The firms that build gantry loaders around machine tools keep asking us for a ready-made axis, and we only sell them loose parts. Please design a rack and pinion linear module for them: one horizontal axis, sold bare, about 300 a year. It has to move 150 kg at 5 m/s², with the load's centre up to 300 mm above the carriage, push with 1,800 N and reach at least 0.7 m/s. Usable travel is 1.5 m. They run two shifts in dry but dusty halls, so I want 20,000 hours out of the bearings, and no more than 0.2 mm of lost motion at the carriage.

It lies on their beam, which supports it all along. The beam is 2 m long with ten pairs of M8 threads, 150 mm across and 200 mm along, and nothing may stick out past its ends. Keep it under 215 mm wide, 270 mm high without the motor, and 55 kg. Customers fit their own 110 mm servo: 6 N m rated, 18 N m peak, 3,000 rpm, a plain 19 x 55 mm shaft, a 95 mm pilot and four M8 screws on a 130 mm circle. They add sensors too, so give those somewhere to go and something to see. A fitter must be able to set the tooth play and lift the drive out with the module still on the beam. Jogging into the end at 0.3 m/s with the load on mustn't break anything.

Parts and labour have to stay under €1,900, motor excluded. Remember what we are: a machining shop that can cut gears but not grind them, and at this volume there's no money for casting tools.

**Design reasoning**

**Sixteen millimetres for each motor turn**

I start with the force. The load, plus some 20 kg of carriage, drive and motor, needs 170 x 5 = 850 N. The 1,800 N target therefore rules, with the motor's 18 N m peak above it. A helical module 2 pinion with 24 teeth and a helix of 19.53° advances exactly 160 mm a turn on a pitch radius of 25.46 mm. Thrust then takes 1,800 x 0.02546 = 46 N m at the pinion.

The ratio has a narrow window. At 5:1 the motor gives 6 x 5 / 0.02546 = 1,180 N even without losses, which is too little. At 15:1 the speed drops to 0.53 m/s. At 10:1 I get 0.8 m/s, and the thrust needs 4.6 N m before losses, about 5.3 with my estimate of them.

One planetary stage gives that ratio: sun 12, three planets of 48, ring 108, module 0.8. Neighbouring planets pass with 2 mm between their tips, so one stage can't go much higher. Two stages would double the gears to cut, and the cost target argues against that.

**Teeth inside the channel**

With the rack on the base's flank and a 120 mm gearbox beside it, the module would be about 280 mm wide, against 215 allowed. A right-angle drive would be lower, but it needs bevel gears that we would have to buy. So the gearbox stands upright in the middle of the carriage, its nose reaches down through the plate, and the pinion runs between the rails. The motor face ends up 236 mm above the beam.

The base is an open channel, 176 x 64 x 1,920 mm. Ten rows of beam screws span 1,800 mm, so 60 mm remains beyond each end row. Milled from solid aluminium, the blank would weigh 58 kg for a finished piece of about 18 kg; the cost target rules that out. An extrusion in 6063-T6 needs only its seats milled and its holes made, and 576 m a year is enough to order our own section. One clamping cuts the rail seats, the rack seat and their holes, so they are parallel to each other.

Two bought size 20 rails sit 116 mm apart. The right one lies against a shoulder; the left has 0.3 mm of room to be set parallel. Four low runner blocks stand 146 mm apart along the rails. Each carries 368 N of payload. Accelerating a load 366 mm above the rack adds 750 x 366 / (2 x 146) = 940 N. With the carriage's own weight and the tooth forces, that makes about 1.5 kN on the worst block, against a rating of 14.5 kN.

The rack is bought hardened and ground, because we can't grind teeth. Fifteen M6 screws hold it against a milled shoulder, and one pull dowel places it.

**Carrying an overhung pinion**

The pinion sees 1,800 N along the rack, 695 N pushing it away and 638 N along its axis. Its middle hangs 41 mm below the lower bearing's load centre. Two 32007 taper roller bearings stand back to back on one shoulder, which puts their load centres 45 mm apart. The lower one carries 1,930 x 86 / 45 = 3.7 kN, or 3.8 with the tilt from the axial force.

Ball bearings of the same bore and outside are rated 16.8 kN: (16.8 / 3.8)³ gives 86 million turns, or 4,800 h at 300 rpm. That misses the target. The taper bearings, at 43 kN, come out above 150,000 h; with the heaviest preload I estimate 30,000 h. Shims under the lower cone set that preload.

The carrier and output shaft are one piece of 42CrMo4, turned, with a window milled for each planet. The housings and the motor adapter are turned or milled from 6061-T6 bar, since castings are out.

The planets and sun are hobbed in 16MnCr5 and thinly case-hardened, and their flanks stay as hobbed. The ring is broached in 42CrMo4 that is already tempered, so no later hardening pulls it out of round. Close spigots centre ring, sun and motor; the dowels only clock the pieces.

Each gear is thinned by 0.02 mm. That is 0.04 mm of play at the planets' 24 mm orbit, or 5.7 arcmin. I expect about 9 as cut, which is 0.07 mm at the rack.

The motor shaft slides into a slit sleeve inside a slit hub, and one M6 screw closes both. A hole in the adapter's side lets a hex key in. I estimate 26 N m of grip in the worst fit, against a peak of 18.

**Setting the mesh**

The gearbox is bolted to a 12 mm adjusting plate that slides across the carriage in a 120 mm recess. The recess walls take the thrust, with a nominal 0.08 mm of play. Slots alone would leave the separating force to friction under four M5 screws, so an M6 jack screw through the carriage's left side bears on the gearbox's nose. One turn moves the mesh 1 mm.

The drive can draw back 8 mm. That leaves 4 mm between pinion and rack tips, enough to lift it straight out.

The carriage plate is 25 mm thick: 14 of recess and 11 of floor, which just hides the inner block screws' heads under the sliding plate. The price is that the drive must come out before those screws can be reached. Two dowels in the plate's underside bear on the right blocks and pass the separating force to the guided side.

**Ends, sensors and assembly**

Each milled end plate carries two solid polyurethane buffers. The blocks' seals lie 6 mm behind the carriage plate's ends, so the plate strikes first. A stalled motor pushes with up to 18 x 10 / 0.02546 = 7.1 kN. Levered over the plate's foot, that pulls each upper M4 screw with 4.6 kN, so these are class 12.9.

A flat steel flag hangs from the carriage's left side for inductive sensors, and a small T-slot runs along each side of the base, with six M3 nuts parked in the left one. There are no cables or hoses on the module; the customer's chain brings them.

Assembly goes rails, rack, blocks from one end, then carriage. The drive is built aside, lowered in drawn back, and set at the rack's high point. The flag covers the jack screw, so it goes on afterwards, followed by the end plates. For service, the fitter takes off the flag, backs off the jack screw, takes out four M5 screws, draws the drive back and lifts.

**Against the brief**

- Thrust 1,800 N: to be tested. It needs 76% efficiency at the motor's rating.
- Speed: met, 0.8 m/s at 3,000 rpm against 0.7.
- 150 kg at 5 m/s²: 850 N, under half the thrust target; the worst block carries 1.5 of its 14.5 kN. To be tested with the thrust.
- Travel: met, 1,675 mm between buffers. With 1,500 in use, 87 mm remains at each end, and braking from 0.8 m/s at 5 m/s² takes 64.
- Beam: met. The holes match, and 1,938 mm overall stays within 2 m.
- Width and height: met, 191 mm over the flag's screw heads and 236 mm, against 215 and 270.
- Mass: met by estimate, 47.5 of 55 kg.
- Bearing life: the output pair meets it by calculation. At 1.5 kN throughout, the worst runner block lasts (14.5 / 1.5)³ x 50 = 45,000 km on the usual 50 km rating, but 20,000 h at 0.8 m/s are 57,600. The runner blocks, the planets' needle bearings and the input bearing need a sum over a real duty cycle, then a test.
- Dust: to be tested. The rails are wiped and the gearbox is sealed, but the rack lies open. It needs a cover, the rail holes caps and the output seal a dust lip, none of them in the model yet.
- Lost motion: about 0.11 mm with 0.04 in the rack mesh, as long as the M5 screws keep the adjusting plate from shifting in its recess. If it shifts, that can reach 0.27, over the 0.2 allowed, so their grip has to be worked out. To be tested over the whole rack.
- Motor face and shaft: met, with a 95 mm pilot, four M8 threads on 130 mm, a 19 mm sleeve and 56.5 mm of depth. The clamp's grip and the gear teeth at 18 N m are to be tested.
- Setting and removal on the beam: met, as 8 mm of draw-back clears 4 mm of tooth.
- Sensors: met, with slots, nuts and a flag.
- End impact at 0.3 m/s: to be tested. I estimate the buffers hold to about 0.4; a sum with the motor's push and its rotor must confirm that first.
- Cost: not costed. The extruded base, the single stage and the unground gears serve it. Quotes, the extrusion die and our hours must be added up against €1,900.

One weak spot I can't accept. A full-speed crash carries over 50 J, more than the ends can take, so limit sensors are required. Sensors and servo drives can fail, so before release each end also needs a steel catch stop, held to the base independently of the end plate, that keeps the loaded carriage on its rails in that crash, even with the motor still pushing. That need is missed: the model doesn't have these catch stops. A rigid one won't do. Stopped from 0.8 m/s within 1 mm, the load slows at 320 m/s² and lifts each rear block with 150 x 320 x 300 / (2 x 146) = 49 kN, far more than the rail's M5 screws near it can hold. Over 10 mm the lift is 4.9 kN, and the catch carries 54 / 0.01 + 7,100 = 12.5 kN on average, plus what the motor's rotor adds. Still to be worked out are a part that yields at such a force, its hold in the base, and its room, for which braking leaves 23 mm at each end. Then a crash trial with the full load has to prove it.

Another stays open: only 1 mm of wall stands inside the upper end screws' threads. Its hold at 4.6 kN has to be worked out and tested, or the wall thickened. Two others I accept. Unground gears will be louder than ground ones. The drive can be pushed backwards, so anyone who mounts the axis upright needs a motor with a brake.

design.py (build123d, millimetres) builds the pieces and their assembly, and ends with product, the parts list, where each made piece names the folder of its shop programs. Its other words: bodies: what moves as one, the first standing still; joins: how the copies of a body hold; joints: a tree, each at 0 in the pose drawn; flexible: thin and springy; stops: copies that meet at the end of a range; couples: gears, screws, belts and cables; order: each copy with the way it comes from, and how far; show: about six seconds of the product at work; planet: wheels on a carrier; carries: the load of its use; yearly: how many are made in a year; spec: the ratings, loads, sizes and flows of such a product; tools: tool points with their payload; tolerances: datums, sizes and fits that matter, by piece. Part 1 of 2:

FILE: design.py
"""Rack and pinion linear module: a bare gantry axis with a 10:1 planetary gearbox, ready for a 110 mm servo."""

import math

from build123d import *


# ---- Threads and holes ----
PITCH = {3: 0.5, 4: 0.7, 5: 0.8, 6: 1, 8: 1.25}  # ISO metric coarse
TAP_DRILL = {3: 2.5, 4: 3.3, 5: 4.2, 6: 5, 8: 6.8}
CLEARANCE = {3: 3.4, 4: 4.5, 5: 5.5, 6: 6.6, 8: 9}
DRILL_POINT = 140
TAP_RUN_OUT = 3  # pitches of drilled hole under a blind thread
REAM_STOCK, REAM_RUN_OUT = 0.2, 1
LEAD_IN = 0.5
SPIGOT_PLAY = 0.01  # h6 in H7: the spigots centre ring gear, sun and motor on the carrier
PILOT_PLAY = 0.06  # comes off the gearbox's pilot
TIGHT, EASY = -0.02, 0.1  # under- and oversize reamers: where a pin is pressed in, and where it only clocks a piece that a spigot centres

# ---- Profile rails and runner blocks, size 20 of the low series (the EG20 and SR20 pattern) ----
RAIL_L, RAIL_W, RAIL_H, RAIL_WAIST = 1900, 20, 15.5, 14.6
RAIL_GAUGE, RAIL_PITCH, RAIL_HOLES = 116, 60, 32
RAIL_HOLE, RAIL_HEAD, RAIL_SINK = 6, 9.5, 8.5
BLOCK_W, BLOCK_H, BLOCK_GAP, BLOCK_PLAY = 42, 28, 6, 0.15
BLOCK_L, CAP_L, WIPER_L = 47, 7, 3
BLOCK_HOLES, BLOCK_THREAD_L = (32, 32), 7
BLOCK_SPACING = 146  # the end seals lie 6 behind the carriage's ends, out of the buffers' reach
NIPPLE_Z, NIPPLE_D, NIPPLE_L = 22, 6, 6
CAP_SCREW_POINTS, CAP_THREAD_L, SEAL_SCREW_L, WIPER_SEAT = [(-16, 14), (16, 14)], 7, 12, 0.5

# ---- Helical rack and pinion, module 2 ----
MODULE, PRESSURE_ANGLE, HELIX = 2, 20, 19 + 31 / 60 + 42 / 3600  # right-hand rack, left-hand pinion
PINION_TEETH, PINION_BACKLASH = 24, 0.04
RACK_PITCH = math.pi * MODULE / math.cos(math.radians(HELIX))
PINION_R = PINION_TEETH * RACK_PITCH / (2 * math.pi)
RACK_L, RACK_SIZE, RACK_START = 1860, 24, -950
RACK_BACK_X = PINION_R - MODULE + RACK_SIZE
RACK_HOLE_X = RACK_BACK_X - 8
RACK_HOLE_PITCH, RACK_HOLES, RACK_DOWEL_END = 125, 15, 31.7
RACK_HOLE, RACK_HEAD, RACK_SINK, RACK_CHAMFER = 7, 11, 7, 2
RACK_DOWEL_D, RACK_DOWEL_L, RACK_DOWEL_DEPTH, PULL_THREAD_L = 6, 20, 11, 6
RACK_DOWEL_HOLE = 6.1  # the rack drops over its one dowel, and so can be pushed to its shoulder and lifted off again

# ---- Base extrusion ----
BASE_L, BASE_W, BASE_H = 1920, 176, 64
FLOOR_Z, RACK_SEAT_Z, RAIL_SEAT_Z = 8, 17, 42
LEDGE_X, LEDGE_Z = 45.5, 44  # as extruded, with 2 of stock for the seats and shoulders
STEP_Z, RACK_LEDGE_X, LEFT_STEP_X = 18, 29.5, 43
WALL_IN, WALL_OUT, WALL_ROUND, WALL_STEP_Z, WALL_LINE_Z = 81, 87.5, 5.5, 27, 42  # the blocks pass 2 clear of the walls as extruded
WALL_FOOT_X, WALL_FOOT_Z = 80, 47  # a step along the inside of each wall; it stays under the blocks for the extrusion's tolerance
GUTTER_X, GUTTER_Z = 77, 41.5
RELIEF_X, RELIEF_DEPTH = 26, 1.5
CHAMBER_X, CHAMBER_Z, CHAMBER_R = (52.5, 80.5), (16.5, 30), 2
FOOT_SLOT_X, FOOT_SLOT_MOUTH, FOOT_SLOT_LIP, FOOT_SLOT_W, FOOT_SLOT_DEPTH = 58, 8.2, 4.5, 15, 12.2  # groove 8 for slot nuts
SIDE_SLOT_Z, SIDE_SLOT_MOUTH, SIDE_SLOT_LIP, SIDE_SLOT_W, SIDE_SLOT_DEPTH = 20, 3.4, 2, 6.5, 5  # takes DIN 562 M3 square nuts
PORT_UPPER, PORT_LOWER, PORT_SLIT, PORT_THREAD_L = (84, 57), (77.5, 14), 1.7, 15  # the upper screws take the buffers' load, so their holes are drilled in solid wall
SECOND_RAIL_ROOM = 0.3  # the left rail is set parallel to the right one, which lies against its shoulder
MOUNT_GAUGE, MOUNT_PITCH, MOUNT_ROWS, MOUNT_HEAD, MOUNT_SEAT_Z = 150, 200, 10, 14, 10
RACK_THREAD_L = 15
RAIL_YS = [(k - (RAIL_HOLES - 1) / 2) * RAIL_PITCH for k in range(RAIL_HOLES)]
RAIL_POINTS = [(side * RAIL_GAUGE / 2, y) for side in (-1, 1) for y in RAIL_YS]
RACK_YS = [RACK_START + (k + 0.5) * RACK_HOLE_PITCH for k in range(RACK_HOLES)]
RACK_DOWEL_Y = RACK_START + RACK_DOWEL_END
MOUNT_POINTS = [(side * MOUNT_GAUGE / 2, (k - (MOUNT_ROWS - 1) / 2) * MOUNT_PITCH) for side in (-1, 1) for k in range(MOUNT_ROWS)]
PORTS = [(side * x, z) for x, z in (PORT_UPPER, PORT_LOWER) for side in (-1, 1)]

# ---- End plates and buffers ----
END_W, END_BOTTOM, END_TOP, END_T, END_CORNER_R = 177, 1, 79, 8, 2
END_STEP_Z, END_STEP = 30, 1
END_HEAD, END_SEAT, END_NOTCH_R = 7.5, 4, 1.6
BUFFER_POINTS = [(-61, 70), (61, 70)]
BUFFER_D, BUFFER_L, BUFFER_NOSE_R = 16, 10, 3.5  # solid: the rated thrust squeezes a pair by about 2, a stalled motor's peak by about 4.5
BUFFER_DISC_T, BUFFER_STUD_L = 1, 6

# ---- Carriage, adjusting plate and flag ----
CARRIAGE_L, CARRIAGE_W, CARRIAGE_T = 225, 186, 25
RECESS_W, RECESS_DEPTH = 120, 14
BLOCK_SCREW_HEAD, BLOCK_SCREW_SEAT = 9, 5.5
BLOCK_POINTS = [(sx * RAIL_GAUGE / 2, sy * BLOCK_SPACING / 2) for sy in (1, -1) for sx in (-1, 1)]
BLOCK_SCREW_POINTS = [(x + sx * BLOCK_HOLES[0] / 2, y + sy * BLOCK_HOLES[1] / 2) for x, y in BLOCK_POINTS for sy in (1, -1) for sx in (-1, 1)]
DOWEL_D, DOWEL_L, DATUM_DEPTH = 5, 16, 12
DATUM_POINTS = [((RAIL_GAUGE + BLOCK_W + DOWEL_D) / 2, y) for x, y in BLOCK_POINTS if x > 0]  # two dowels against the right blocks square the carriage and take the teeth's separating force
LOAD_ROW_Y, LOAD_THREAD_L = (BLOCK_SPACING + BLOCK_HOLES[1]) / 2, 16
LOAD_POINTS = [(x, side * LOAD_ROW_Y) for side in (-1, 1) for x in (-84, -55, 55, 84)]
LOCK_POINTS = [(sx * 74, sy * 44) for sy in (-1, 1) for sx in (-1, 1)]
LOCK_WASHER_D, LOCK_WASHER_T, SPRING_WASHER_T = 12, 1.5, 1.6
DRAW_BACK, PUSH_IN = 8, 1  # how far the drive can be set away from and towards the rack
OPENING_W = 82
ADJUSTER_L, ADJUSTER_W, ADJUSTER_T = 172, RECESS_W - 0.08, 12  # the recess's walls back it against the thrust
FLANK_PLACE = 0.02  # plus or minus, on each of these walls and on the plate's sides
JACK_L, JACK_THREAD_L = 30, 20  # an M6 set screw behind the flag bears on the gearbox's nose: it sets the mesh and stops the drive from backing out
JACK_Z = (CARRIAGE_T - RECESS_DEPTH) / 2
JACK_REACH = CARRIAGE_W / 2 - DRAW_BACK - OPENING_W / 2  # from the carriage's side to the opening
FLAG_T, FLAG_W, FLAG_L, FLAG_HEAD_W, FLAG_HEAD_H, FLAG_R = 2.5, 20, 50, 32, 10, 1.5
FLAG_SCREW_YS, FLAG_SCREW_Z, FLAG_THREAD_L = (-10, 10), JACK_Z, 9
SENSOR_NUT_YS = [-690 + 7.5 * k for k in range(6)]  # parked for two limit sensors and a home sensor
CARRIAGE_Z = RAIL_SEAT_Z + BLOCK_H
DECK_Z = CARRIAGE_Z + CARRIAGE_T
GEARBOX_Z = DECK_Z - RECESS_DEPTH + ADJUSTER_T

# ---- Gearbox outside; heights count from the flange face, which stands on the adjusting plate ----
FLANGE_SQUARE, FLANGE_CORNER_D, FLANGE_T, FLANGE_CIRCLE = 115, 148, 11, 130
LOWER_D, UPPER_D = 114, 120
RING_Z, TAPER_Z, INPUT_Z, ADAPTER_Z, MOTOR_Z = 31, (49, 56), 73, 102, 143
ADAPTER_SQUARE, ADAPTER_CORNER_D, ADAPTER_BEVEL, ADAPTER_BORE = 120, 160, 5, 68
MOTOR_PILOT, MOTOR_PILOT_DEPTH, MOTOR_CIRCLE, MOTOR_THREAD_L, MOTOR_SHAFT = 95, 8, 130, 18, 19  # the face of a 110 mm servo
BOLT_CIRCLE, ADAPTER_HEAD, ADAPTER_SEAT_Z = 102, 12, 120
CLAMP_X, CLAMP_Z, KEY_HOLE_D, KEY_HOLE_DEPTH = -16, 112.5, 14, 40

# ---- Gearbox inside ----
# One planetary stage with its bearings, seal, clamp and output shaft
GEAR_MODULE, SUN_TEETH, PLANET_TEETH, RING_TEETH, PLANETS = 0.8, 12, 48, 108, 3
SUN_SHIFT, GEAR_BACKLASH = 0.3, 0.02  # off each gear: under 6 arcmin at the output
SUN_TIP_CUT, TOOTH_LEAD = 0.1, 1  # shorter tips keep a tough core under the case; chamfered tooth ends slide into mesh
RING_ADDENDUM = 0.8  # modules: short tips keep off the planets' root fillets
RATIO = 1 + RING_TEETH / SUN_TEETH
ORBIT_R = GEAR_MODULE * (SUN_TEETH + PLANET_TEETH) / 2
BEARING_D, BEARING_OD, BEARING_W, BEARING_BALL, BEARING_BALLS = 35, 62, 14, 7.9, 11  # 6007, at the input
CONE_W, CUP_W, CUP_ANGLE = 18, 14, 16.7  # 32007, at the output, with the same bore and outside
ROLLERS, ROLLER_L, ROLLER_Z, ROLLER_LEAN = 21, 12, 8.5, 14.8
JOURNAL_D, CUP_SEAT_D, SHOULDER_D, ABUTMENT_D = BEARING_D + 0.01, BEARING_OD - 0.02, 42, 54  # k5 and N7
JOURNAL_BAND, CUP_SEAT_BAND = [-0.008, 0.003], [-0.019, 0.011]  # the limits of these two fits, about the sizes as drawn
CUP_ZS, INPUT_BEARING_Z = (-8, 7), 82  # the cups stand back to back on one shoulder, so their load centres lie 45 apart
CONE_ZS = (CUP_ZS[0] - CONE_W, CUP_ZS[1] + CONE_W)
SHAFT_CLIP_T, SHAFT_GROOVE_D, SHAFT_GROOVE_W = 1.5, 33, 1.6  # DIN 471, 35
BORE_CLIP_T, BORE_GROOVE_D, BORE_GROOVE_W = 2, 65, 2.15  # DIN 472, 62
SHIM_T, SHAFT_SHIM_OD = 1, 45  # DIN 988, under the lower cone: picked to preload the pair by 0.02 to 0.04
OUTPUT_SHAFT_GROOVE_Z = CONE_ZS[0] - SHIM_T - SHAFT_CLIP_T + SHAFT_GROOVE_W
SHAFT_SEAL_D = 35  # shaft diameter
SHAFT_SEAL_OD = BEARING_OD  # outer diameter, of the housing's bore
SHAFT_SEAL_W = 7  # width
SHAFT_SEAL_DUST = 0  # dust lips: 0 for type A, 1 for type AS
SEAL_LAND_D, SEAL_NOSE_D, SEAL_LEAD_L = SHAFT_SEAL_D - 0.02, 32, 3.5  # the bearings slip over the land
PILOT_D, PILOT_L, NOSE_D, NOSE_Z = 80, 12, 76, -37
SPIGOT_D, SPIGOT_L, ROOM_D, ROOM_Z, ADAPTER_SPIGOT_L = 90, 3, 84, (27, 76), 2.5
RING_TEETH_Z = (41, 65)
BOLT_HEAD, BOLT_SEAT_Z, BOLT_THREAD_L = 11, 88, 15
DOWEL_ANGLE = 22.5
CAGE_D, CAGE_Z, WINDOW_Z, WINDOW_W, WINDOW_R = 80, (28, 73), (43, 63), 48, 6.5
WINDOW_LEAD = 1  # a turned waist chamfers the windows' edges
SUN_HOLE_D, SUN_HOLE_Z = 16, 40
NEEDLE_BEARING_BORE = 12  # shaft diameter, inside the needles
NEEDLE_BEARING_OD = 18  # outside diameter, once pressed in
NEEDLE_BEARING_L = 12  # width
NEEDLE_BEARING_NEEDLE = 2  # needle diameter
NEEDLE_BEARING_N = 17  # needles
NEEDLE_BEARING_WALL = 1.0  # cup wall
PIN_D, PIN_L, PIN_FIT, KNOCK_OUT_D = NEEDLE_BEARING_BORE, 40, -0.03, 6  # the h5 pin slides through the upper cheek and is tight only in the lower one
PIN_HOLE_BAND, PIN_POSITION = [-0.006, 0.018], 0.04  # about the reamer's size; the zone that keeps the planets' backlash
THRUST_OD, THRUST_T = 26, 1  # AS1226
PLANET_W, PLANET_BORE = 19, NEEDLE_BEARING_OD - 0.02  # N6 for the drawn cup
WASHER_NEST_D, WASHER_NEST_DEPTH = THRUST_OD + 0.4, 0.6  # centres each thrust washer, stuck in with grease, until the pin is in
SUN_Z, SUN_W, SUN_NECK_D, SUN_NECK_R = 42, 21, 8, 1.5
SUN_SEAT_D, SUN_SEAT_L, SUN_PRESS = 14, 10, 0.05  # x6 in H7: this fit carries the motor's torque
HUB_Z, HUB_HEAD_Z, HUB_TOP_Z, HUB_D, HUB_BORE, HUB_BORE_Z = 74.5, 104, 121, 50, 22, 86.5
SLIT_W, SLIT_SAW_D, SLIT_SAW_X, CROSS_SLIT_X = 1.5, 80, -16, 8
CLAMP_HEAD, CLAMP_SEAT_Y = 11, -9
SHAFT_D, SHAFT_END_Z, SHAFT_SHOULDER_Z, SHAFT_THREAD_L = 25, -74.5, -39, 20
PINION_SEAT_D = SHAFT_D + 0.02  # n6 in the pinion's H6 bore
KEY_W, KEY_H, KEY_L, KEY_DEPTH, HUB_KEYWAY_DEPTH, KEY_Z = 8, 7, 32, 4, 3.3, -57  # DIN 6885 A
KEYWAY_R, SPACER_KEYWAY_W = 0.5, 10
PINION_Z, PINION_W, PINION_L, PINION_HUB_D, PINION_HUB_R = -77, 26, 34, 40, 1.5
WASHER_D, WASHER_T, WASHER_PILOT_L, WASHER_SINK_D = 36, 5, 1.5, 18

# ---- Pose and ratings ----
RACK_SLANT = math.tan(math.radians(HELIX))
CARRIAGE_Y = RACK_START + 135 * RACK_PITCH + (RACK_SEAT_Z + RACK_SIZE / 2 - GEARBOX_Z - PINION_Z) * RACK_SLANT  # a pinion tooth stands in a gap
HALF_STROKE = BASE_L / 2 - BUFFER_L - CARRIAGE_L / 2
FEED = PINION_TEETH * RACK_PITCH  # mm a turn of the pinion
PAYLOAD_KG, THRUST_N, MOTOR_NM = 150, 1800, 6

UP = (Align.CENTER, Align.CENTER, Align.MIN)
DOWN = (Align.CENTER, Align.CENTER, Align.MAX)


def on_circle(diameter, count, start=0):
    return [(diameter / 2 * math.cos(a), diameter / 2 * math.sin(a)) for a in (math.radians(start + 360 * k / count) for k in range(count))]


FLANGE_POINTS = on_circle(FLANGE_CIRCLE, 4, 45)
MOTOR_POINTS = on_circle(MOTOR_CIRCLE, 4, 45)
BOLT_POINTS = on_circle(BOLT_CIRCLE, 4, 45)
ADAPTER_POINTS = on_circle(BOLT_CIRCLE, 4)
RING_DOWEL, INPUT_DOWEL, ADAPTER_DOWEL = on_circle(BOLT_CIRCLE, 4, DOWEL_ANGLE)[:3]  # one under each of these pieces, so that it fits one way only
PIN_POINTS = on_circle(2 * ORBIT_R, PLANETS)
PLANET_ANGLES = [360 * k / PLANETS for k in range(PLANETS)]


# ---------------------------------------------------------------- features that many pieces share


def chamfered(corners):
    """A closed (diameter, z) outline; a third number at a corner chamfers it by that much."""
    points = []
    for k, (d, z, *size) in enumerate(corners):
        if not size:
            points.append((d, z))
            continue
        for other in (corners[k - 1], corners[(k + 1) % len(corners)]):
            share = size[0] / math.hypot((other[0] - d) / 2, other[1] - z)
            points.append((d + (other[0] - d) * share, z + (other[1] - z) * share))
    return points


def half_section(corners):
    """The sketch of a turned piece, to be revolved about z."""
    with BuildSketch(Plane.XZ) as section:
        with BuildLine():
            Polyline(*[(d / 2, z) for d, z in chamfered(corners)], close=True)
        make_face()
    return section.sketch


def point_length(d):
    return d / 2 / math.tan(math.radians(DRILL_POINT / 2))


def stepped_hole(d, depth, drill, drill_depth, lead=0):
    """A blind hole down from z = 0: d to its depth, then the drill's own size and point."""
    mouth = [(d + 2 * lead, 0), (d, -lead)] if lead else [(d, 0)]
    with BuildPart() as hole:
        revolve(half_section([(0, 0), *mouth, (d, -depth), (drill, -depth), (drill, -drill_depth), (0, -drill_depth - point_length(drill))]), Axis.Z)
    return hole.part


def tapped_hole(m, depth):
    return stepped_hole(m, depth, TAP_DRILL[m], depth + TAP_RUN_OUT * PITCH[m])


def dowel_hole(d, pin_depth, fit):
    return stepped_hole(d + fit, pin_depth + REAM_RUN_OUT, d - REAM_STOCK, pin_depth + 2 * REAM_RUN_OUT, LEAD_IN)


def gear_sizes(module, teeth, shift=0, helix=0):
    """Root and tip radius of a wheel whose teeth are 2.25 modules deep."""
    pitch = module * teeth / 2 / math.cos(math.radians(helix))
    return pitch + module * (shift - 1.25), pitch + module * (shift + 1)


def involute_teeth(module, teeth, shift, thinning, root, tip, helix=0):
    """The sketch of a toothed wheel with a tooth on +x."""
    slant, normal = math.cos(math.radians(helix)), math.radians(PRESSURE_ANGLE)
    pitch, pressure = module * teeth / 2 / slant, math.atan(math.tan(normal) / slant)
    base = pitch * math.cos(pressure)
    half = (module * (math.pi / 2 + 2 * shift * math.tan(normal)) - thinning) / slant / (2 * pitch) + math.tan(pressure) - pressure
    foot = max(root, base)
    radii = [foot + (tip - foot) * (k / 4) ** 1.5 for k in range(5)]
    flank = [(r, half - math.sqrt(max((r / base) ** 2 - 1, 0)) + math.acos(min(base / r, 1))) for r in radii]
    step, edges = 2 * math.pi / teeth, []
    for k in range(teeth):
        def at(r, angle):
            return Vector(r * math.cos(k * step + angle), r * math.sin(k * step + angle))
        for side in (-1, 1):
            edges.append(Edge.make_spline([at(r, side * a) for r, a in flank]))
            if foot > root:
                edges.append(Edge.make_line(at(root, side * flank[0][1]), at(foot, side * flank[0][1])))
        edges.append(Edge.make_three_point_arc(at(tip, -flank[-1][1]), at(tip, 0), at(tip, flank[-1][1])))
        edges.append(Edge.make_three_point_arc(at(root, flank[0][1]), at(root, step / 2), at(root, step - flank[0][1])))
    with BuildSketch() as wheel:
        make_face(edges)
    return wheel.sketch


# ---------------------------------------------------------------- base


def base_section():
    """The extrusion, seen along its length: x across, y up."""
    edge, floor, lip = BASE_W / 2, BASE_W / 2 - SIDE_SLOT_DEPTH, BASE_W / 2 - SIDE_SLOT_LIP
    bevel = (FOOT_SLOT_W - FOOT_SLOT_MOUTH) / 2
    foot_slot = [(FOOT_SLOT_MOUTH / 2, 0), (FOOT_SLOT_MOUTH / 2, FOOT_SLOT_LIP), (FOOT_SLOT_W / 2, FOOT_SLOT_LIP), (FOOT_SLOT_W / 2, FOOT_SLOT_DEPTH - bevel), (FOOT_SLOT_MOUTH / 2, FOOT_SLOT_DEPTH)]
    side_slot = [(edge, SIDE_SLOT_MOUTH / 2), (lip, SIDE_SLOT_MOUTH / 2), (lip, SIDE_SLOT_W / 2), (floor, SIDE_SLOT_W / 2)]
    with BuildSketch() as section:
        with BuildLine():
            Polyline(
                (0, RELIEF_DEPTH), (RELIEF_X, RELIEF_DEPTH), (RELIEF_X + RELIEF_DEPTH, 0),
                *[(FOOT_SLOT_X - x, z) for x, z in foot_slot], *[(FOOT_SLOT_X + x, z) for x, z in reversed(foot_slot)], (edge, 0),
                *[(x, SIDE_SLOT_Z - z) for x, z in side_slot], *[(x, SIDE_SLOT_Z + z) for x, z in reversed(side_slot)],
                (edge, WALL_STEP_Z), (WALL_OUT, WALL_STEP_Z + edge - WALL_OUT),
                (WALL_OUT, WALL_LINE_Z - 0.5), (WALL_OUT - 0.4, WALL_LINE_Z), (WALL_OUT, WALL_LINE_Z + 0.5),
                (WALL_OUT, BASE_H), (WALL_IN, BASE_H), (WALL_IN, WALL_FOOT_Z + WALL_IN - WALL_FOOT_X), (WALL_FOOT_X, WALL_FOOT_Z),
                (WALL_FOOT_X, GUTTER_Z), (GUTTER_X, GUTTER_Z), (GUTTER_X, LEDGE_Z),
                (LEDGE_X, LEDGE_Z), (LEDGE_X, STEP_Z), (LEFT_STEP_X, STEP_Z), (LEFT_STEP_X, FLOOR_Z), (0, FLOOR_Z), close=True)
        make_face()
        fillet(section.vertices().sort_by_distance((WALL_OUT, BASE_H))[0], WALL_ROUND)
        fillet([section.vertices().sort_by_distance(corner)[0] for corner in ((edge, 0), (LEFT_STEP_X, FLOOR_Z), (WALL_FOOT_X, GUTTER_Z))], 1)
        with Locations((sum(CHAMBER_X) / 2, sum(CHAMBER_Z) / 2)):
            RectangleRounded(CHAMBER_X[1] - CHAMBER_X[0], CHAMBER_Z[1] - CHAMBER_Z[0], CHAMBER_R, mode=Mode.SUBTRACT)
        with Locations(PORT_LOWER):  # a screw port at the M4 core size, open to the chamber
            Circle(TAP_DRILL[4] / 2, mode=Mode.SUBTRACT)
            Rectangle(PORT_SLIT, TAP_DRILL[4], align=(Align.CENTER, Align.MIN), mode=Mode.SUBTRACT)
        mirror(about=Plane.YZ)
        with Locations((RACK_LEDGE_X, FLOOR_Z)):  # the rack's ledge, on the right only
            Rectangle(LEDGE_X - RACK_LEDGE_X, STEP_Z - FLOOR_Z, align=Align.MIN)
    return section.sketch


def make_base():
    shoulder = (RAIL_GAUGE + RAIL_W) / 2
    with BuildPart() as base:
        with BuildSketch(Plane.XZ):
            add(base_section())
        extrude(amount=BASE_L / 2, both=True)
        with Locations((-SECOND_RAIL_ROOM / 2, 0, RAIL_SEAT_Z)):  # both rail seats
            Box(2 * shoulder + SECOND_RAIL_ROOM, BASE_L, RAIL_H, align=UP, mode=Mode.SUBTRACT)
        with Locations((RACK_BACK_X / 2, 0, RACK_SEAT_Z)):  # the rack's seat and shoulder
            Box(RACK_BACK_X, BASE_L, BASE_H, align=UP, mode=Mode.SUBTRACT)
        with Locations(*[(x, y, RAIL_SEAT_Z) for x, y in RAIL_POINTS]):  # M5, tapped through into the chambers
            Hole(5 / 2, RAIL_SEAT_Z - CHAMBER_Z[1])
        with Locations(*[(RACK_HOLE_X, y, RACK_SEAT_Z) for y in RACK_YS]):
            CounterBoreHole(TAP_DRILL[6] / 2, 6 / 2, RACK_THREAD_L, RACK_SEAT_Z)
        with Locations((RACK_HOLE_X, RACK_DOWEL_Y, RACK_SEAT_Z)):
            add(dowel_hole(RACK_DOWEL_D, RACK_DOWEL_DEPTH, TIGHT), mode=Mode.SUBTRACT)
        with Locations(*[(x, y, BASE_H) for x, y in MOUNT_POINTS]):  # for M8 cap screws; the counterbores scallop the walls
            CounterBoreHole(CLEARANCE[8] / 2, MOUNT_HEAD / 2, BASE_H - MOUNT_SEAT_Z, BASE_H)
        with Locations(*[Location((x, end * BASE_L / 2, z), (-90 * end, 0, 0)) for end in (-1, 1) for x, z in PORTS]):
            add(tapped_hole(4, PORT_THREAD_L), mode=Mode.SUBTRACT)
    return base.part


def make_end_plate():
    """Lies on its inner face; y is the height above the base's underside."""
    with BuildPart() as plate:
        with BuildSketch() as outline:
            with Locations((0, END_BOTTOM)):
                Rectangle(END_W, END_TOP - END_BOTTOM, align=(Align.CENTER, Align.MIN))
            fillet(outline.vertices().group_by(Axis.Y)[0], END_CORNER_R)
            with Locations((-BASE_W / 2, SIDE_SLOT_Z), (BASE_W / 2, SIDE_SLOT_Z)):  # notches that let nuts into the side slots
                RectangleRounded(2 * SIDE_SLOT_DEPTH, SIDE_SLOT_W, END_NOTCH_R, mode=Mode.SUBTRACT)
        extrude(amount=END_T + END_STEP)
        with BuildSketch(Plane.YZ):  # the upper part is thinner
            Polygon((END_STEP_Z, END_T + END_STEP), (END_STEP_Z + END_STEP, END_T), (END_TOP, END_T), (END_TOP, END_T + END_STEP), align=None)
        extrude(amount=END_W / 2, both=True, mode=Mode.SUBTRACT)
        with Locations(*[(x, y, END_T + END_STEP) for x, y in PORTS]):
            CounterBoreHole(CLEARANCE[4] / 2, END_HEAD / 2, END_T + END_STEP - END_SEAT)
        with Locations(*BUFFER_POINTS):  # M4
            Hole(4 / 2)
    return plate.part


# ---------------------------------------------------------------- carriage


def make_carriage_plate():
    with BuildPart() as plate:
        Box(CARRIAGE_W, CARRIAGE_L, CARRIAGE_T, align=UP)
        with Locations((0, 0, CARRIAGE_T)):  # guides the adjusting plate across the rack
            Box(CARRIAGE_W, RECESS_W, RECESS_DEPTH, align=DOWN, mode=Mode.SUBTRACT)
        with BuildSketch():  # the gearbox's nose passes here
            with Locations(((PUSH_IN - DRAW_BACK) / 2, 0)):
                SlotCenterToCenter(PUSH_IN + DRAW_BACK, OPENING_W)
        extrude(amount=CARRIAGE_T, mode=Mode.SUBTRACT)
        chamfer(plate.faces().filter_by(Plane.XY).sort_by(Axis.Z)[1].inner_wires()[0].edges(), LEAD_IN)
        with Locations(*[(x, y, CARRIAGE_T) for x, y in BLOCK_SCREW_POINTS]):  # the inner counterbores nick the recess's walls
            CounterBoreHole(CLEARANCE[5] / 2, BLOCK_SCREW_HEAD / 2, CARRIAGE_T - BLOCK_SCREW_SEAT)
        with Locations(*[(x, y, CARRIAGE_T) for x, y in LOAD_POINTS]):
            add(tapped_hole(8, LOAD_THREAD_L), mode=Mode.SUBTRACT)
        with Locations(*LOCK_POINTS):  # M5
            Hole(5 / 2)
        with Locations(*[Location((-CARRIAGE_W / 2, y, FLAG_SCREW_Z), (0, -90, 0)) for y in FLAG_SCREW_YS]):
            add(tapped_hole(3, FLAG_THREAD_L), mode=Mode.SUBTRACT)
        with Locations(Location((-CARRIAGE_W / 2, 0, JACK_Z), (0, -90, 0))):  # M6 next to the opening, clearance before it
            CounterBoreHole(6 / 2, CLEARANCE[6] / 2, JACK_REACH - JACK_THREAD_L, CARRIAGE_W / 2)
        with Locations(*[Location((x, y, 0), (180, 0, 0)) for x, y in DATUM_POINTS]):
            add(dowel_hole(DOWEL_D, DATUM_DEPTH, TIGHT), mode=Mode.SUBTRACT)
    return plate.part


def make_adjusting_plate():
    with BuildPart() as plate:
        Box(ADJUSTER_L, ADJUSTER_W, ADJUSTER_T, align=UP)
        with Locations((0, 0, ADJUSTER_T)):  # H7 for the gearbox's pilot
            CounterSinkHole(PILOT_D / 2, PILOT_D / 2 + 2 * LEAD_IN, counter_sink_angle=90)
        with Locations(*FLANGE_POINTS):  # M8
            Hole(8 / 2)
        with BuildSketch():
            with Locations(*[(x + (DRAW_BACK - PUSH_IN) / 2, y) for x, y in LOCK_POINTS]):
                SlotCenterToCenter(DRAW_BACK + PUSH_IN, CLEARANCE[5])
        extrude(amount=ADJUSTER_T, mode=Mode.SUBTRACT)
    return plate.part


def make_sensor_flag():
    """Flat; the origin lies between its two holes."""
    with BuildPart() as flag:
        with BuildSketch() as outline:
            Rectangle(FLAG_HEAD_W, FLAG_HEAD_H)
            with Locations((0, FLAG_HEAD_H / 2)):
                Rectangle(FLAG_W, FLAG_L, align=(Align.CENTER, Align.MAX))
            fillet(outline.vertices(), FLAG_R)
            with Locations(*[(x, 0) for x in FLAG_SCREW_YS]):
                Circle(CLEARANCE[3] / 2, mode=Mode.SUBTRACT)
        extrude(amount=FLAG_T)
    return flag.part


# ---------------------------------------------------------------- gearbox: each piece has the flange face at z = 0 unless it says otherwise


def bore_groove(z):
    return [(BEARING_OD, z + BORE_GROOVE_W), (BORE_GROOVE_D, z + BORE_GROOVE_W), (BORE_GROOVE_D, z), (BEARING_OD, z)]


def shaft_groove(z):
    return [(JOURNAL_D, z - SHAFT_GROOVE_W), (SHAFT_GROOVE_D, z - SHAFT_GROOVE_W), (SHAFT_GROOVE_D, z), (JOURNAL_D, z)]


OUTPUT_HOUSING = [
    (CUP_SEAT_D, NOSE_Z, 1), (NOSE_D, NOSE_Z, 1), (NOSE_D, -PILOT_L), (PILOT_D - PILOT_PLAY, -PILOT_L, 1), (PILOT_D - PILOT_PLAY, 0),
    (FLANGE_CORNER_D, 0, LEAD_IN), (FLANGE_CORNER_D, FLANGE_T, LEAD_IN), (LOWER_D, FLANGE_T), (LOWER_D, RING_Z, LEAD_IN),
    (SPIGOT_D - SPIGOT_PLAY, RING_Z), (SPIGOT_D - SPIGOT_PLAY, RING_Z + SPIGOT_L, LEAD_IN), (ROOM_D, RING_Z + SPIGOT_L, LEAD_IN), (ROOM_D, ROOM_Z[0]),
    (CUP_SEAT_D, ROOM_Z[0], LEAD_IN), (CUP_SEAT_D, CUP_ZS[1]), (ABUTMENT_D, CUP_ZS[1], LEAD_IN), (ABUTMENT_D, CUP_ZS[0]), (CUP_SEAT_D, CUP_ZS[0])]


def make_output_housing():
    with BuildPart() as housing:
        revolve(half_section(OUTPUT_HOUSING), Axis.Z)
        Box(FLANGE_SQUARE, FLANGE_SQUARE, 2 * MOTOR_Z, mode=Mode.INTERSECT)
        with Locations(*FLANGE_POINTS):
            Hole(CLEARANCE[8] / 2)
        with Locations(*[(x, y, RING_Z) for x, y in BOLT_POINTS]):
            add(tapped_hole(6, BOLT_THREAD_L), mode=Mode.SUBTRACT)
        with Locations((*RING_DOWEL, RING_Z)):
            add(dowel_hole(DOWEL_D, DOWEL_L / 2, TIGHT), mode=Mode.SUBTRACT)
    return housing.part


RING_TIP_R = GEAR_MODULE * (RING_TEETH / 2 - SUN_SHIFT - RING_ADDENDUM)
RING_ROOT_R = GEAR_MODULE * (RING_TEETH / 2 - SUN_SHIFT + 1.25)
RING_GEAR = [
    (SPIGOT_D, RING_Z, LEAD_IN), (LOWER_D, RING_Z, LEAD_IN), (LOWER_D, TAPER_Z[0]), (UPPER_D, TAPER_Z[1]), (UPPER_D, INPUT_Z, LEAD_IN), (SPIGOT_D, INPUT_Z, LEAD_IN),
    (SPIGOT_D, RING_TEETH_Z[1]), (2 * RING_TIP_R, RING_TEETH_Z[1]), (2 * RING_TIP_R, RING_TEETH_Z[0], TOOTH_LEAD), (SPIGOT_D, RING_TEETH_Z[0])]


def ring_gear_room():
    """The opening inside the ring's teeth; a ring tooth stands on +x."""
    return involute_teeth(GEAR_MODULE, RING_TEETH, -SUN_SHIFT, -GEAR_BACKLASH, RING_TIP_R - 0.1, RING_ROOT_R).rotate(Axis.Z, 180 / RING_TEETH)


def make_ring_gear():
    with BuildPart() as ring:
        revolve(half_section(RING_GEAR), Axis.Z)
        with Locations(*BOLT_POINTS):
            Hole(CLEARANCE[6] / 2, INPUT_Z)
        with Locations((*INPUT_DOWEL, INPUT_Z), Location((*RING_DOWEL, RING_Z), (180, 0, 0))):
            add(dowel_hole(DOWEL_D, DOWEL_L / 2, EASY), mode=Mode.SUBTRACT)
        extrude(ring_gear_room(), INPUT_Z, dir=(0, 0, 1), clean=False, mode=Mode.SUBTRACT)
    return ring.part


INPUT_HOUSING = [
    (ROOM_D, INPUT_Z - SPIGOT_L, LEAD_IN), (SPIGOT_D - SPIGOT_PLAY, INPUT_Z - SPIGOT_L, LEAD_IN), (SPIGOT_D - SPIGOT_PLAY, INPUT_Z), (UPPER_D, INPUT_Z, LEAD_IN),
    (UPPER_D, ADAPTER_Z, LEAD_IN), (ADAPTER_BORE - SPIGOT_PLAY, ADAPTER_Z), (ADAPTER_BORE - SPIGOT_PLAY, ADAPTER_Z + ADAPTER_SPIGOT_L, LEAD_IN),
    (BEARING_OD, ADAPTER_Z + ADAPTER_SPIGOT_L, LEAD_IN), *bore_groove(INPUT_BEARING_Z + BEARING_W), (BEARING_OD, INPUT_BEARING_Z),
    (ABUTMENT_D, INPUT_BEARING_Z, LEAD_IN), (ABUTMENT_D, ROOM_Z[1], LEAD_IN), (ROOM_D, ROOM_Z[1])]


def make_input_housing():
    with BuildPart() as housing:
        revolve(half_section(INPUT_HOUSING), Axis.Z)
        with Locations(*[(x, y, ADAPTER_Z) for x, y in BOLT_POINTS]):
            CounterBoreHole(CLEARANCE[6] / 2, BOLT_HEAD / 2, ADAPTER_Z - BOLT_SEAT_Z)
        with Locations(*[(x, y, ADAPTER_Z) for x, y in ADAPTER_POINTS]):
            add(tapped_hole(6, BOLT_THREAD_L), mode=Mode.SUBTRACT)
        with Locations((*ADAPTER_DOWEL, ADAPTER_Z), Location((*INPUT_DOWEL, INPUT_Z), (180, 0, 0))):
            add(dowel_hole(DOWEL_D, DOWEL_L / 2, TIGHT), mode=Mode.SUBTRACT)
    return housing.part


MOTOR_ADAPTER = [
    (ADAPTER_BORE, ADAPTER_Z, LEAD_IN), (ADAPTER_CORNER_D, ADAPTER_Z, ADAPTER_BEVEL), (ADAPTER_CORNER_D, MOTOR_Z, LEAD_IN), (MOTOR_PILOT, MOTOR_Z, LEAD_IN),
    (MOTOR_PILOT, MOTOR_Z - MOTOR_PILOT_DEPTH), (ADAPTER_BORE, MOTOR_Z - MOTOR_PILOT_DEPTH, LEAD_IN)]


def make_motor_adapter():
    with BuildPart() as adapter:
        revolve(half_section(MOTOR_ADAPTER), Axis.Z)
        Box(ADAPTER_SQUARE, ADAPTER_SQUARE, MOTOR_Z, align=UP, mode=Mode.INTERSECT)
        with Locations(*[(x, y, MOTOR_Z) for x, y in MOTOR_POINTS]):
            add(tapped_hole(8, MOTOR_THREAD_L), mode=Mode.SUBTRACT)
        with Locations(*[(x, y, MOTOR_Z) for x, y in ADAPTER_POINTS]):
            CounterBoreHole(CLEARANCE[6] / 2, ADAPTER_HEAD / 2, MOTOR_Z - ADAPTER_SEAT_Z)
        with Locations(Location((*ADAPTER_DOWEL, ADAPTER_Z), (180, 0, 0))):
            add(dowel_hole(DOWEL_D, DOWEL_L / 2, EASY), mode=Mode.SUBTRACT)
        with Locations(Location((CLAMP_X, -ADAPTER_SQUARE / 2, CLAMP_Z), (90, 0, 0))):  # a hex key reaches the clamp screw here
            CounterSinkHole(KEY_HOLE_D / 2, KEY_HOLE_D / 2 + 2 * LEAD_IN, KEY_HOLE_DEPTH, 90)
    return adapter.part


WAIST = [(CAGE_D, WINDOW_Z[0] - WINDOW_LEAD), *[(CAGE_D - 2 * WINDOW_LEAD, z) for z in WINDOW_Z], (CAGE_D, WINDOW_Z[1] + WINDOW_LEAD)]
CARRIER_SHAFT = [
    (0, SHAFT_END_Z), (PINION_SEAT_D, SHAFT_END_Z, 1), (PINION_SEAT_D, SHAFT_SHOULDER_Z), (SEAL_NOSE_D, SHAFT_SHOULDER_Z), (SEAL_LAND_D, SHAFT_SHOULDER_Z + SEAL_LEAD_L),
    (SEAL_LAND_D, OUTPUT_SHAFT_GROOVE_Z - SHAFT_GROOVE_W), *shaft_groove(OUTPUT_SHAFT_GROOVE_Z)[1:], (JOURNAL_D, CONE_ZS[1]), (SHOULDER_D, CONE_ZS[1], LEAD_IN),
    (SHOULDER_D, CAGE_Z[0]), (CAGE_D, CAGE_Z[0], LEAD_IN), *WAIST, (CAGE_D, CAGE_Z[1], LEAD_IN), (SUN_HOLE_D, CAGE_Z[1], LEAD_IN), (SUN_HOLE_D, SUN_HOLE_Z), (0, SUN_HOLE_Z)]


def make_carrier_shaft():
    """Planet cage and output shaft in one piece."""
    with BuildPart() as carrier:
        revolve(half_section(CARRIER_SHAFT), Axis.Z)
        for angle in PLANET_ANGLES:  # a window for each planet
            with BuildSketch(Plane.YZ.rotated((0, 0, angle))):
                with Locations((0, sum(WINDOW_Z) / 2)):
                    RectangleRounded(WINDOW_W, WINDOW_Z[1] - WINDOW_Z[0], WINDOW_R)
            extrude(amount=CAGE_D, mode=Mode.SUBTRACT)
        with Locations(*[(x, y, CAGE_Z[1]) for x, y in PIN_POINTS]):
            add(dowel_hole(PIN_D, PIN_L, PIN_FIT), mode=Mode.SUBTRACT)
            CounterBoreHole(KNOCK_OUT_D / 2, PIN_D / 2, CAGE_Z[1] - WINDOW_Z[1], CAGE_Z[1] - CAGE_Z[0])  # the upper cheek at full size, and a way in for a punch
        with BuildSketch(Plane.YZ.offset(SHAFT_D / 2 - KEY_DEPTH)):
            with Locations((0, KEY_Z)):
                SlotOverall(KEY_L, KEY_W, rotation=90)
        extrude(amount=KEY_H, mode=Mode.SUBTRACT)
        with Locations(Location((0, 0, SHAFT_END_Z), (180, 0, 0))):
            add(tapped_hole(8, SHAFT_THREAD_L), mode=Mode.SUBTRACT)
    return carrier.part


PLANET_PIN = [(0, 0), (PIN_D, 0, 1), (PIN_D, PIN_L, LEAD_IN), (0, PIN_L)]


def make_planet_pin():
    """Stands on z = 0; the inner race of a needle bearing HK1212."""
    with BuildPart() as pin:
        revolve(half_section(PLANET_PIN), Axis.Z)
    return pin.part


PLANET_ROOT_R, PLANET_TIP_R = gear_sizes(GEAR_MODULE, PLANET_TEETH, -SUN_SHIFT)
PLANET = [
    (PLANET_BORE, WASHER_NEST_DEPTH, LEAD_IN), (WASHER_NEST_D, WASHER_NEST_DEPTH), (WASHER_NEST_D, 0), (2 * PLANET_TIP_R, 0, TOOTH_LEAD),
    (2 * PLANET_TIP_R, PLANET_W, TOOTH_LEAD), (WASHER_NEST_D, PLANET_W), (WASHER_NEST_D, PLANET_W - WASHER_NEST_DEPTH), (PLANET_BORE, PLANET_W - WASHER_NEST_DEPTH, LEAD_IN)]


def make_planet():
    """Stands on z = 0."""
    with BuildPart() as planet:
        revolve(half_section(PLANET), Axis.Z)
        extrude(involute_teeth(GEAR_MODULE, PLANET_TEETH, -SUN_SHIFT, GEAR_BACKLASH, PLANET_ROOT_R, PLANET_TIP_R + 0.1), PLANET_W, dir=(0, 0, 1), mode=Mode.INTERSECT)
    return planet.part


SUN_ROOT_R, SUN_TIP_R = gear_sizes(GEAR_MODULE, SUN_TEETH, SUN_SHIFT)
SUN_HEAD = [(0, SUN_Z), (2 * (SUN_TIP_R - SUN_TIP_CUT), SUN_Z, TOOTH_LEAD), (2 * (SUN_TIP_R - SUN_TIP_CUT), SUN_Z + SUN_W)]
SUN_SHANK = [(SUN_NECK_D, SUN_Z + SUN_W), (SUN_NECK_D, HUB_Z), (SUN_SEAT_D + SUN_PRESS, HUB_Z, LEAD_IN), (SUN_SEAT_D + SUN_PRESS, HUB_Z + SUN_SEAT_L, 0.8), (0, HUB_Z + SUN_SEAT_L)]


def make_sun():
    """The neck lets the hob run out."""
    with BuildPart() as sun:
        with BuildSketch(Plane.XY.offset(SUN_Z)):
            add(involute_teeth(GEAR_MODULE, SUN_TEETH, SUN_SHIFT, GEAR_BACKLASH, SUN_ROOT_R, SUN_TIP_R))
        extrude(amount=SUN_W)
        revolve(half_section([*SUN_HEAD, (0, SUN_Z + SUN_W)]), Axis.Z, mode=Mode.INTERSECT)
        revolve(half_section([(0, SUN_Z + SUN_W), *SUN_SHANK]), Axis.Z)
        fillet(sun.edges().filter_by_position(Axis.Z, HUB_Z - 0.1, HUB_Z + 0.1).sort_by(SortBy.LENGTH)[0], SUN_NECK_R)
    return sun.part


CLAMP_HUB = [
    (SUN_SEAT_D, HUB_Z, LEAD_IN), (JOURNAL_D, HUB_Z, 1), *shaft_groove(INPUT_BEARING_Z), (JOURNAL_D, INPUT_BEARING_Z + BEARING_W),
    (SHOULDER_D, INPUT_BEARING_Z + BEARING_W, LEAD_IN), (SHOULDER_D, HUB_HEAD_Z), (HUB_D, HUB_HEAD_Z, LEAD_IN), (HUB_D, HUB_TOP_Z, LEAD_IN),
    (HUB_BORE, HUB_TOP_Z, LEAD_IN), (HUB_BORE, HUB_BORE_Z), (SUN_SEAT_D - 4, HUB_BORE_Z), (SUN_SEAT_D - 4, HUB_Z + SUN_SEAT_L), (SUN_SEAT_D, HUB_Z + SUN_SEAT_L)]
SLIT_Z = HUB_HEAD_Z - SLIT_W


def make_clamp_hub():
    with BuildPart() as hub:
        revolve(half_section(CLAMP_HUB), Axis.Z)
        with Locations((CROSS_SLIT_X, 0, SLIT_Z)):  # a cross slit, cut past the middle, frees the two jaws
            Box(HUB_D, HUB_D, SLIT_W, align=(Align.MAX, Align.CENTER, Align.MIN), mode=Mode.SUBTRACT)
        with BuildSketch(Plane.XZ):  # the slit between the jaws, which runs out in the far wall
            with Locations((SLIT_SAW_X - HUB_D / 2, SLIT_Z + SLIT_SAW_D / 2)):
                SlotCenterToCenter(HUB_D, SLIT_SAW_D)
        extrude(amount=SLIT_W / 2, both=True, mode=Mode.SUBTRACT)
        with Locations(Location((CLAMP_X, -HUB_D / 2, CLAMP_Z), (90, 0, 0))):  # clearance in the near jaw, M6 in the far one
            CounterBoreHole(CLEARANCE[6] / 2, CLAMP_HEAD / 2, HUB_D / 2 + CLAMP_SEAT_Y, HUB_D / 2)
            Hole(6 / 2, HUB_D)
    return hub.part


SLEEVE_L = HUB_TOP_Z - HUB_BORE_Z
SLEEVE_D = HUB_BORE - 0.02  # f7 in the hub's H7 bore
REDUCING_SLEEVE = [(MOTOR_SHAFT, 0, 0.3), (SLEEVE_D, 0, LEAD_IN), (SLEEVE_D, SLEEVE_L, 0.3), (MOTOR_SHAFT, SLEEVE_L, LEAD_IN)]


def make_reducing_sleeve():
    """Stands on z = 0; takes the motor's 19 mm shaft."""
    with BuildPart() as sleeve:
        revolve(half_section(REDUCING_SLEEVE), Axis.Z)
        Box(HUB_BORE, SLIT_W, SLEEVE_L, align=(Align.MAX, Align.CENTER, Align.MIN), mode=Mode.SUBTRACT)
    return sleeve.part


SPACER_BORE, SPACER_L = SHAFT_D + 0.3, SHAFT_SHOULDER_Z - PINION_Z - PINION_L
PINION_SPACER = [(SPACER_BORE, 0, LEAD_IN), (PINION_HUB_D, 0, LEAD_IN), (PINION_HUB_D, SPACER_L, LEAD_IN), (SPACER_BORE, SPACER_L, LEAD_IN)]


def make_pinion_spacer():
    with BuildPart() as spacer:
        revolve(half_section(PINION_SPACER), Axis.Z)
        Box(SHAFT_D / 2 + HUB_KEYWAY_DEPTH, SPACER_KEYWAY_W, PINION_L, align=(Align.MIN, Align.CENTER, Align.CENTER), mode=Mode.SUBTRACT)  # passes over the key
    return spacer.part


END_WASHER = [
    (CLEARANCE[8], -WASHER_T, (WASHER_SINK_D - CLEARANCE[8]) / 2), (WASHER_D, -WASHER_T, 1), (WASHER_D, 0, 0.3), (SHAFT_D - 0.3, 0),
    (SHAFT_D - 0.3, WASHER_PILOT_L, LEAD_IN), (CLEARANCE[8], WASHER_PILOT_L)]


def make_end_washer():
    """Bears on the pinion at z = 0; countersunk for ISO 10642 M8."""
    with BuildPart() as washer:
        revolve(half_section(END_WASHER), Axis.Z)
    return washer.part


# ---------------------------------------------------------------- bought parts


def rail_section(play=0):
    w, waist, h = RAIL_W / 2 + play, RAIL_WAIST / 2 + play, RAIL_H + play
    with BuildSketch(Plane.XZ) as section:
        with BuildLine():
            Polyline((0, 0), (w - 0.5, 0), (w, 0.5), (w, 3.5), (waist, 6), (waist, 9))
            RadiusArc((waist, 9), (w, 11.5), -4)  # the lower ball track
            Line((w, 11.5), (w, h - 2))
            RadiusArc((w, h - 2), (w - 1.5, h), 3)  # the upper ball track
            Polyline((w - 1.5, h), (0, h), (0, 0))
        make_face()
        mirror(about=Plane.YZ)
    return section.sketch


def make_rail():
    with BuildPart() as rail:
        extrude(rail_section(), RAIL_L / 2, both=True)
        with Locations(*[(0, y, RAIL_H) for y in RAIL_YS]):
            CounterBoreHole(RAIL_HOLE / 2, RAIL_HEAD / 2, RAIL_SINK, RAIL_H)
    return rail.part


def block_section(inset):
    """A runner block's outline round its rail, whose underside is z = 0."""
    with BuildSketch(Plane.XZ) as section:
        with Locations((0, BLOCK_GAP)):
            Rectangle(BLOCK_W - 2 * inset, BLOCK_H - BLOCK_GAP - inset, align=(Align.CENTER, Align.MIN))
        chamfer(section.vertices(), 0.8 + inset)
    return section.sketch

def make_runner_block():
    with BuildPart() as block:
        extrude(block_section(0), BLOCK_L / 2, both=True)
        extrude(rail_section(BLOCK_PLAY), BLOCK_L, both=True, mode=Mode.SUBTRACT)
        with Locations((0, 0, BLOCK_H)):
            with GridLocations(*BLOCK_HOLES, 2, 2):
                Hole(5 / 2, BLOCK_THREAD_L)
        with Locations(*[Location((x, end * BLOCK_L / 2, z), (-90 * end, 0, 0)) for end in (-1, 1) for x, z in CAP_SCREW_POINTS]):
            Hole(3 / 2, CAP_THREAD_L)
    return block.part


def make_return_cap():
    """Turns the balls round at a block's end; runs from y = 0 towards -y."""
    with BuildPart() as cap:
        extrude(block_section(0.5), CAP_L, dir=(0, -1, 0))
        extrude(rail_section(2 * BLOCK_PLAY), BLOCK_L, both=True, mode=Mode.SUBTRACT)
        with Locations(Location((0, -CAP_L, NIPPLE_Z), (90, 0, 0))):  # M6 grease port
            Hole(NIPPLE_D / 2, NIPPLE_L)
        with Locations(*[Location((x, -CAP_L, z), (90, 0, 0)) for x, z in CAP_SCREW_POINTS]):
            Hole(CLEARANCE[3] / 2)
    return cap.part


def make_end_seal():
    with BuildPart() as seal:
        extrude(block_section(0.8), WIPER_L, dir=(0, -1, 0))
        extrude(rail_section(BLOCK_PLAY), BLOCK_L, both=True, mode=Mode.SUBTRACT)
        with Locations(*[Location((x, -WIPER_L, z), (90, 0, 0)) for x, z in CAP_SCREW_POINTS]):
            CounterBoreHole(CLEARANCE[3] / 2, 3, WIPER_L - WIPER_SEAT)
        with Locations(Location((0, -WIPER_L, NIPPLE_Z), (90, 0, 0))):
            CounterBoreHole(NIPPLE_D / 2 + 0.1, 4.3, WIPER_L - WIPER_SEAT)
    return seal.part


def make_grease_nipple():
    """Flush funnel type, DIN 3405 M6; its head stands on z = 0."""
    with BuildPart() as nipple:
        with BuildSketch():
            RegularPolygon(7 / 2, 6, major_radius=False)
        extrude(amount=2.3)
        Cylinder(NIPPLE_D / 2, 5, align=DOWN)
        with Locations((0, 0, 2.3)):
            CounterSinkHole(0.8, 2.5, 4, 110)
    return nipple.part


def make_rack():
    """Pitch line on x = 0, teeth towards -x, from y = 0; z = 0 is half its height."""
    back, flank = RACK_SIZE - MODULE, math.tan(math.radians(PRESSURE_ANGLE)) / math.cos(math.radians(HELIX))
    gap = [(x, side * (RACK_PITCH / 4 - x * flank)) for side, x in ((-1, -MODULE), (-1, 1.25 * MODULE), (1, 1.25 * MODULE), (1, -MODULE))]
    gaps = range(-2, round(RACK_L / RACK_PITCH) + 3)
    hole_x = RACK_HOLE_X - PINION_R
    with BuildPart() as rack:
        with BuildSketch():
            with BuildLine():
                Polyline(*[(x, y + k * RACK_PITCH) for k in gaps for x, y in gap], (back, RACK_L + RACK_SIZE), (back, -RACK_SIZE), close=True)
            make_face()
        extrude(amount=RACK_SIZE, dir=(0, -RACK_SLANT, 1), both=True)
        with BuildSketch(Plane.XZ) as bar:
            with Locations((back, 0)):
                Rectangle(RACK_SIZE + 1, RACK_SIZE, align=(Align.MAX, Align.CENTER))
            chamfer(bar.vertices().group_by(Axis.X)[-1], RACK_CHAMFER)
        extrude(amount=-RACK_L, mode=Mode.INTERSECT)
        with Locations(*[(hole_x, y - RACK_START, RACK_SIZE / 2) for y in RACK_YS]):
            CounterBoreHole(RACK_HOLE / 2, RACK_HEAD / 2, RACK_SINK, RACK_SIZE)
        with Locations((hole_x, RACK_DOWEL_END, RACK_SIZE / 2)):
            Hole(RACK_DOWEL_HOLE / 2, RACK_SIZE)
    return rack.part


def make_pinion():
    """Stands on z = 0."""
    teeth = involute_teeth(MODULE, PINION_TEETH, 0, PINION_BACKLASH, *gear_sizes(MODULE, PINION_TEETH, helix=HELIX), HELIX)
    twist = -math.degrees(PINION_W * RACK_SLANT / PINION_R)
    with BuildPart() as pinion:
        add(Solid.extrude_linear_with_rotation(teeth.face(), (0, 0, 0), (0, 0, PINION_W), twist))
        revolve(half_section([(0, PINION_W), (PINION_HUB_D, PINION_W), (PINION_HUB_D, PINION_L, 1), (0, PINION_L)]), Axis.Z)
        fillet(pinion.faces().filter_by(GeomType.CYLINDER).sort_by(Axis.Z)[-1].edges().sort_by(Axis.Z)[0], PINION_HUB_R)
        revolve(half_section([(0, 0), (SHAFT_D + 2 * LEAD_IN, 0), (SHAFT_D, LEAD_IN), (SHAFT_D, PINION_L - LEAD_IN), (SHAFT_D + 2 * LEAD_IN, PINION_L), (0, PINION_L)]), Axis.Z, mode=Mode.SUBTRACT)
        with BuildSketch():  # the keyway
            with Locations((-KEY_W / 2, 0)):
                RectangleRounded(KEY_W / 2 + SHAFT_D / 2 + HUB_KEYWAY_DEPTH, KEY_W, KEYWAY_R, align=(Align.MIN, Align.CENTER))
        extrude(amount=PINION_L, mode=Mode.SUBTRACT)
    return pinion.part


def make_buffer():
    """Bonded to the disc of its stud."""
    with BuildPart() as buffer:
        with Locations((0, 0, BUFFER_DISC_T)):
            Cylinder(BUFFER_D / 2, BUFFER_L - BUFFER_DISC_T, align=UP)
        fillet(buffer.edges().sort_by(Axis.Z)[-1], BUFFER_NOSE_R)
    return buffer.part


def make_buffer_stud():
    """M4; its disc stands on z = 0."""
    with BuildPart() as stud:
        revolve(half_section([(0, -BUFFER_STUD_L), (4, -BUFFER_STUD_L, 0.4), (4, 0), (BUFFER_D, 0), (BUFFER_D, BUFFER_DISC_T), (0, BUFFER_DISC_T)]), Axis.Z)
    return stud.part


BALL_CIRCLE = (BEARING_D + BEARING_OD) / 2


def make_bearing_inner_ring():
    with BuildPart() as ring:
        revolve(half_section([(BEARING_D, 0, 1), (BALL_CIRCLE - 5, 0), (BALL_CIRCLE - 5, BEARING_W), (BEARING_D, BEARING_W, 1)]), Axis.Z)
        with Locations((0, 0, BEARING_W / 2)):
            Torus(BALL_CIRCLE / 2, BEARING_BALL / 2 + 0.03, mode=Mode.SUBTRACT)
    return ring.part


def make_bearing_outer_ring():
    """With its two seals, the cage and the balls."""
    land, lip = BALL_CIRCLE + 5, BALL_CIRCLE - 4.8
    with BuildPart() as ring:
        revolve(half_section([(land, 0), (BEARING_OD, 0, 1), (BEARING_OD, BEARING_W, 1), (land, BEARING_W)]), Axis.Z)
        for z in (0.5, BEARING_W - 1.5):
            revolve(half_section([(lip, z), (land, z), (land, z + 1), (lip, z + 1)]), Axis.Z)
        with Locations((0, 0, BEARING_W / 2)):
            Torus(BALL_CIRCLE / 2, BEARING_BALL / 2 - 0.2, mode=Mode.SUBTRACT)
            with PolarLocations(BALL_CIRCLE / 2, BEARING_BALLS):
                Sphere(BEARING_BALL / 2)
            Torus(BALL_CIRCLE / 2, 1)
    return ring.part


ROLLER_APEX_Z = ROLLER_Z - BALL_CIRCLE / 2 / math.tan(math.radians(ROLLER_LEAN))  # rollers and raceways all taper to this point


def taper_d(angle, z):
    return 2 * (z - ROLLER_APEX_Z) * math.tan(math.radians(angle))


def make_bearing_cup():
    """Its back face stands on z = 0."""
    with BuildPart() as cup:
        revolve(half_section([(taper_d(CUP_ANGLE, 0) + 0.08, 0), (BEARING_OD, 0, 1), (BEARING_OD, CUP_W, 0.3), (taper_d(CUP_ANGLE, CUP_W) + 0.08, CUP_W)]), Axis.Z)
    return cup.part


def make_bearing_cone():
    """With its rollers and cage; its back face lies at z = CONE_W."""
    roller_taper, reach = CUP_ANGLE - ROLLER_LEAN, BALL_CIRCLE / 2 / math.sin(math.radians(ROLLER_LEAN))
    low, high = ROLLER_Z - ROLLER_L / 2 + 0.5, ROLLER_Z + ROLLER_L / 2 + 0.5
    small, large = (taper_d(ROLLER_LEAN - roller_taper, z) + 0.1 for z in (low, high))
    cage = [(taper_d(ROLLER_LEAN, z) + over, z) for z, over in ((low - 1.8, 1), (low - 1.8, 2.5), (high + 0.8, 2.5), (high + 0.8, 1))]
    with BuildPart() as cone:
        revolve(half_section([(BEARING_D, 0, 0.3), (small + 1.5, 0), (small + 1.5, low), (small, low), (large, high), (large + 4, high), (large + 4, CONE_W), (BEARING_D, CONE_W, 1)]), Axis.Z)
        with Locations(*[Rot(0, 0, 360 * k / ROLLERS) * Pos(BALL_CIRCLE / 2, 0, ROLLER_Z) * Rot(0, ROLLER_LEAN, 0) for k in range(ROLLERS)]):
            Cone(*[(reach + end * ROLLER_L / 2) * math.tan(math.radians(roller_taper)) for end in (-1, 1)], ROLLER_L)
        revolve(half_section(cage), Axis.Z)
    return cone.part


def make_needle_bearing_cup():
    with BuildPart() as cup:
        Cylinder(NEEDLE_BEARING_OD / 2, NEEDLE_BEARING_L)
        fillet(cup.edges().filter_by(GeomType.CIRCLE), 0.8 * NEEDLE_BEARING_WALL)  # drawn and rolled over
        Cylinder(NEEDLE_BEARING_OD / 2 - NEEDLE_BEARING_WALL, NEEDLE_BEARING_L - 2 * NEEDLE_BEARING_WALL, mode=Mode.SUBTRACT)
        Cylinder(NEEDLE_BEARING_BORE / 2 + 0.2 * NEEDLE_BEARING_NEEDLE, NEEDLE_BEARING_L, mode=Mode.SUBTRACT)  # the lips keep the cage in
    return Pos(0, 0, NEEDLE_BEARING_L / 2) * cup.part
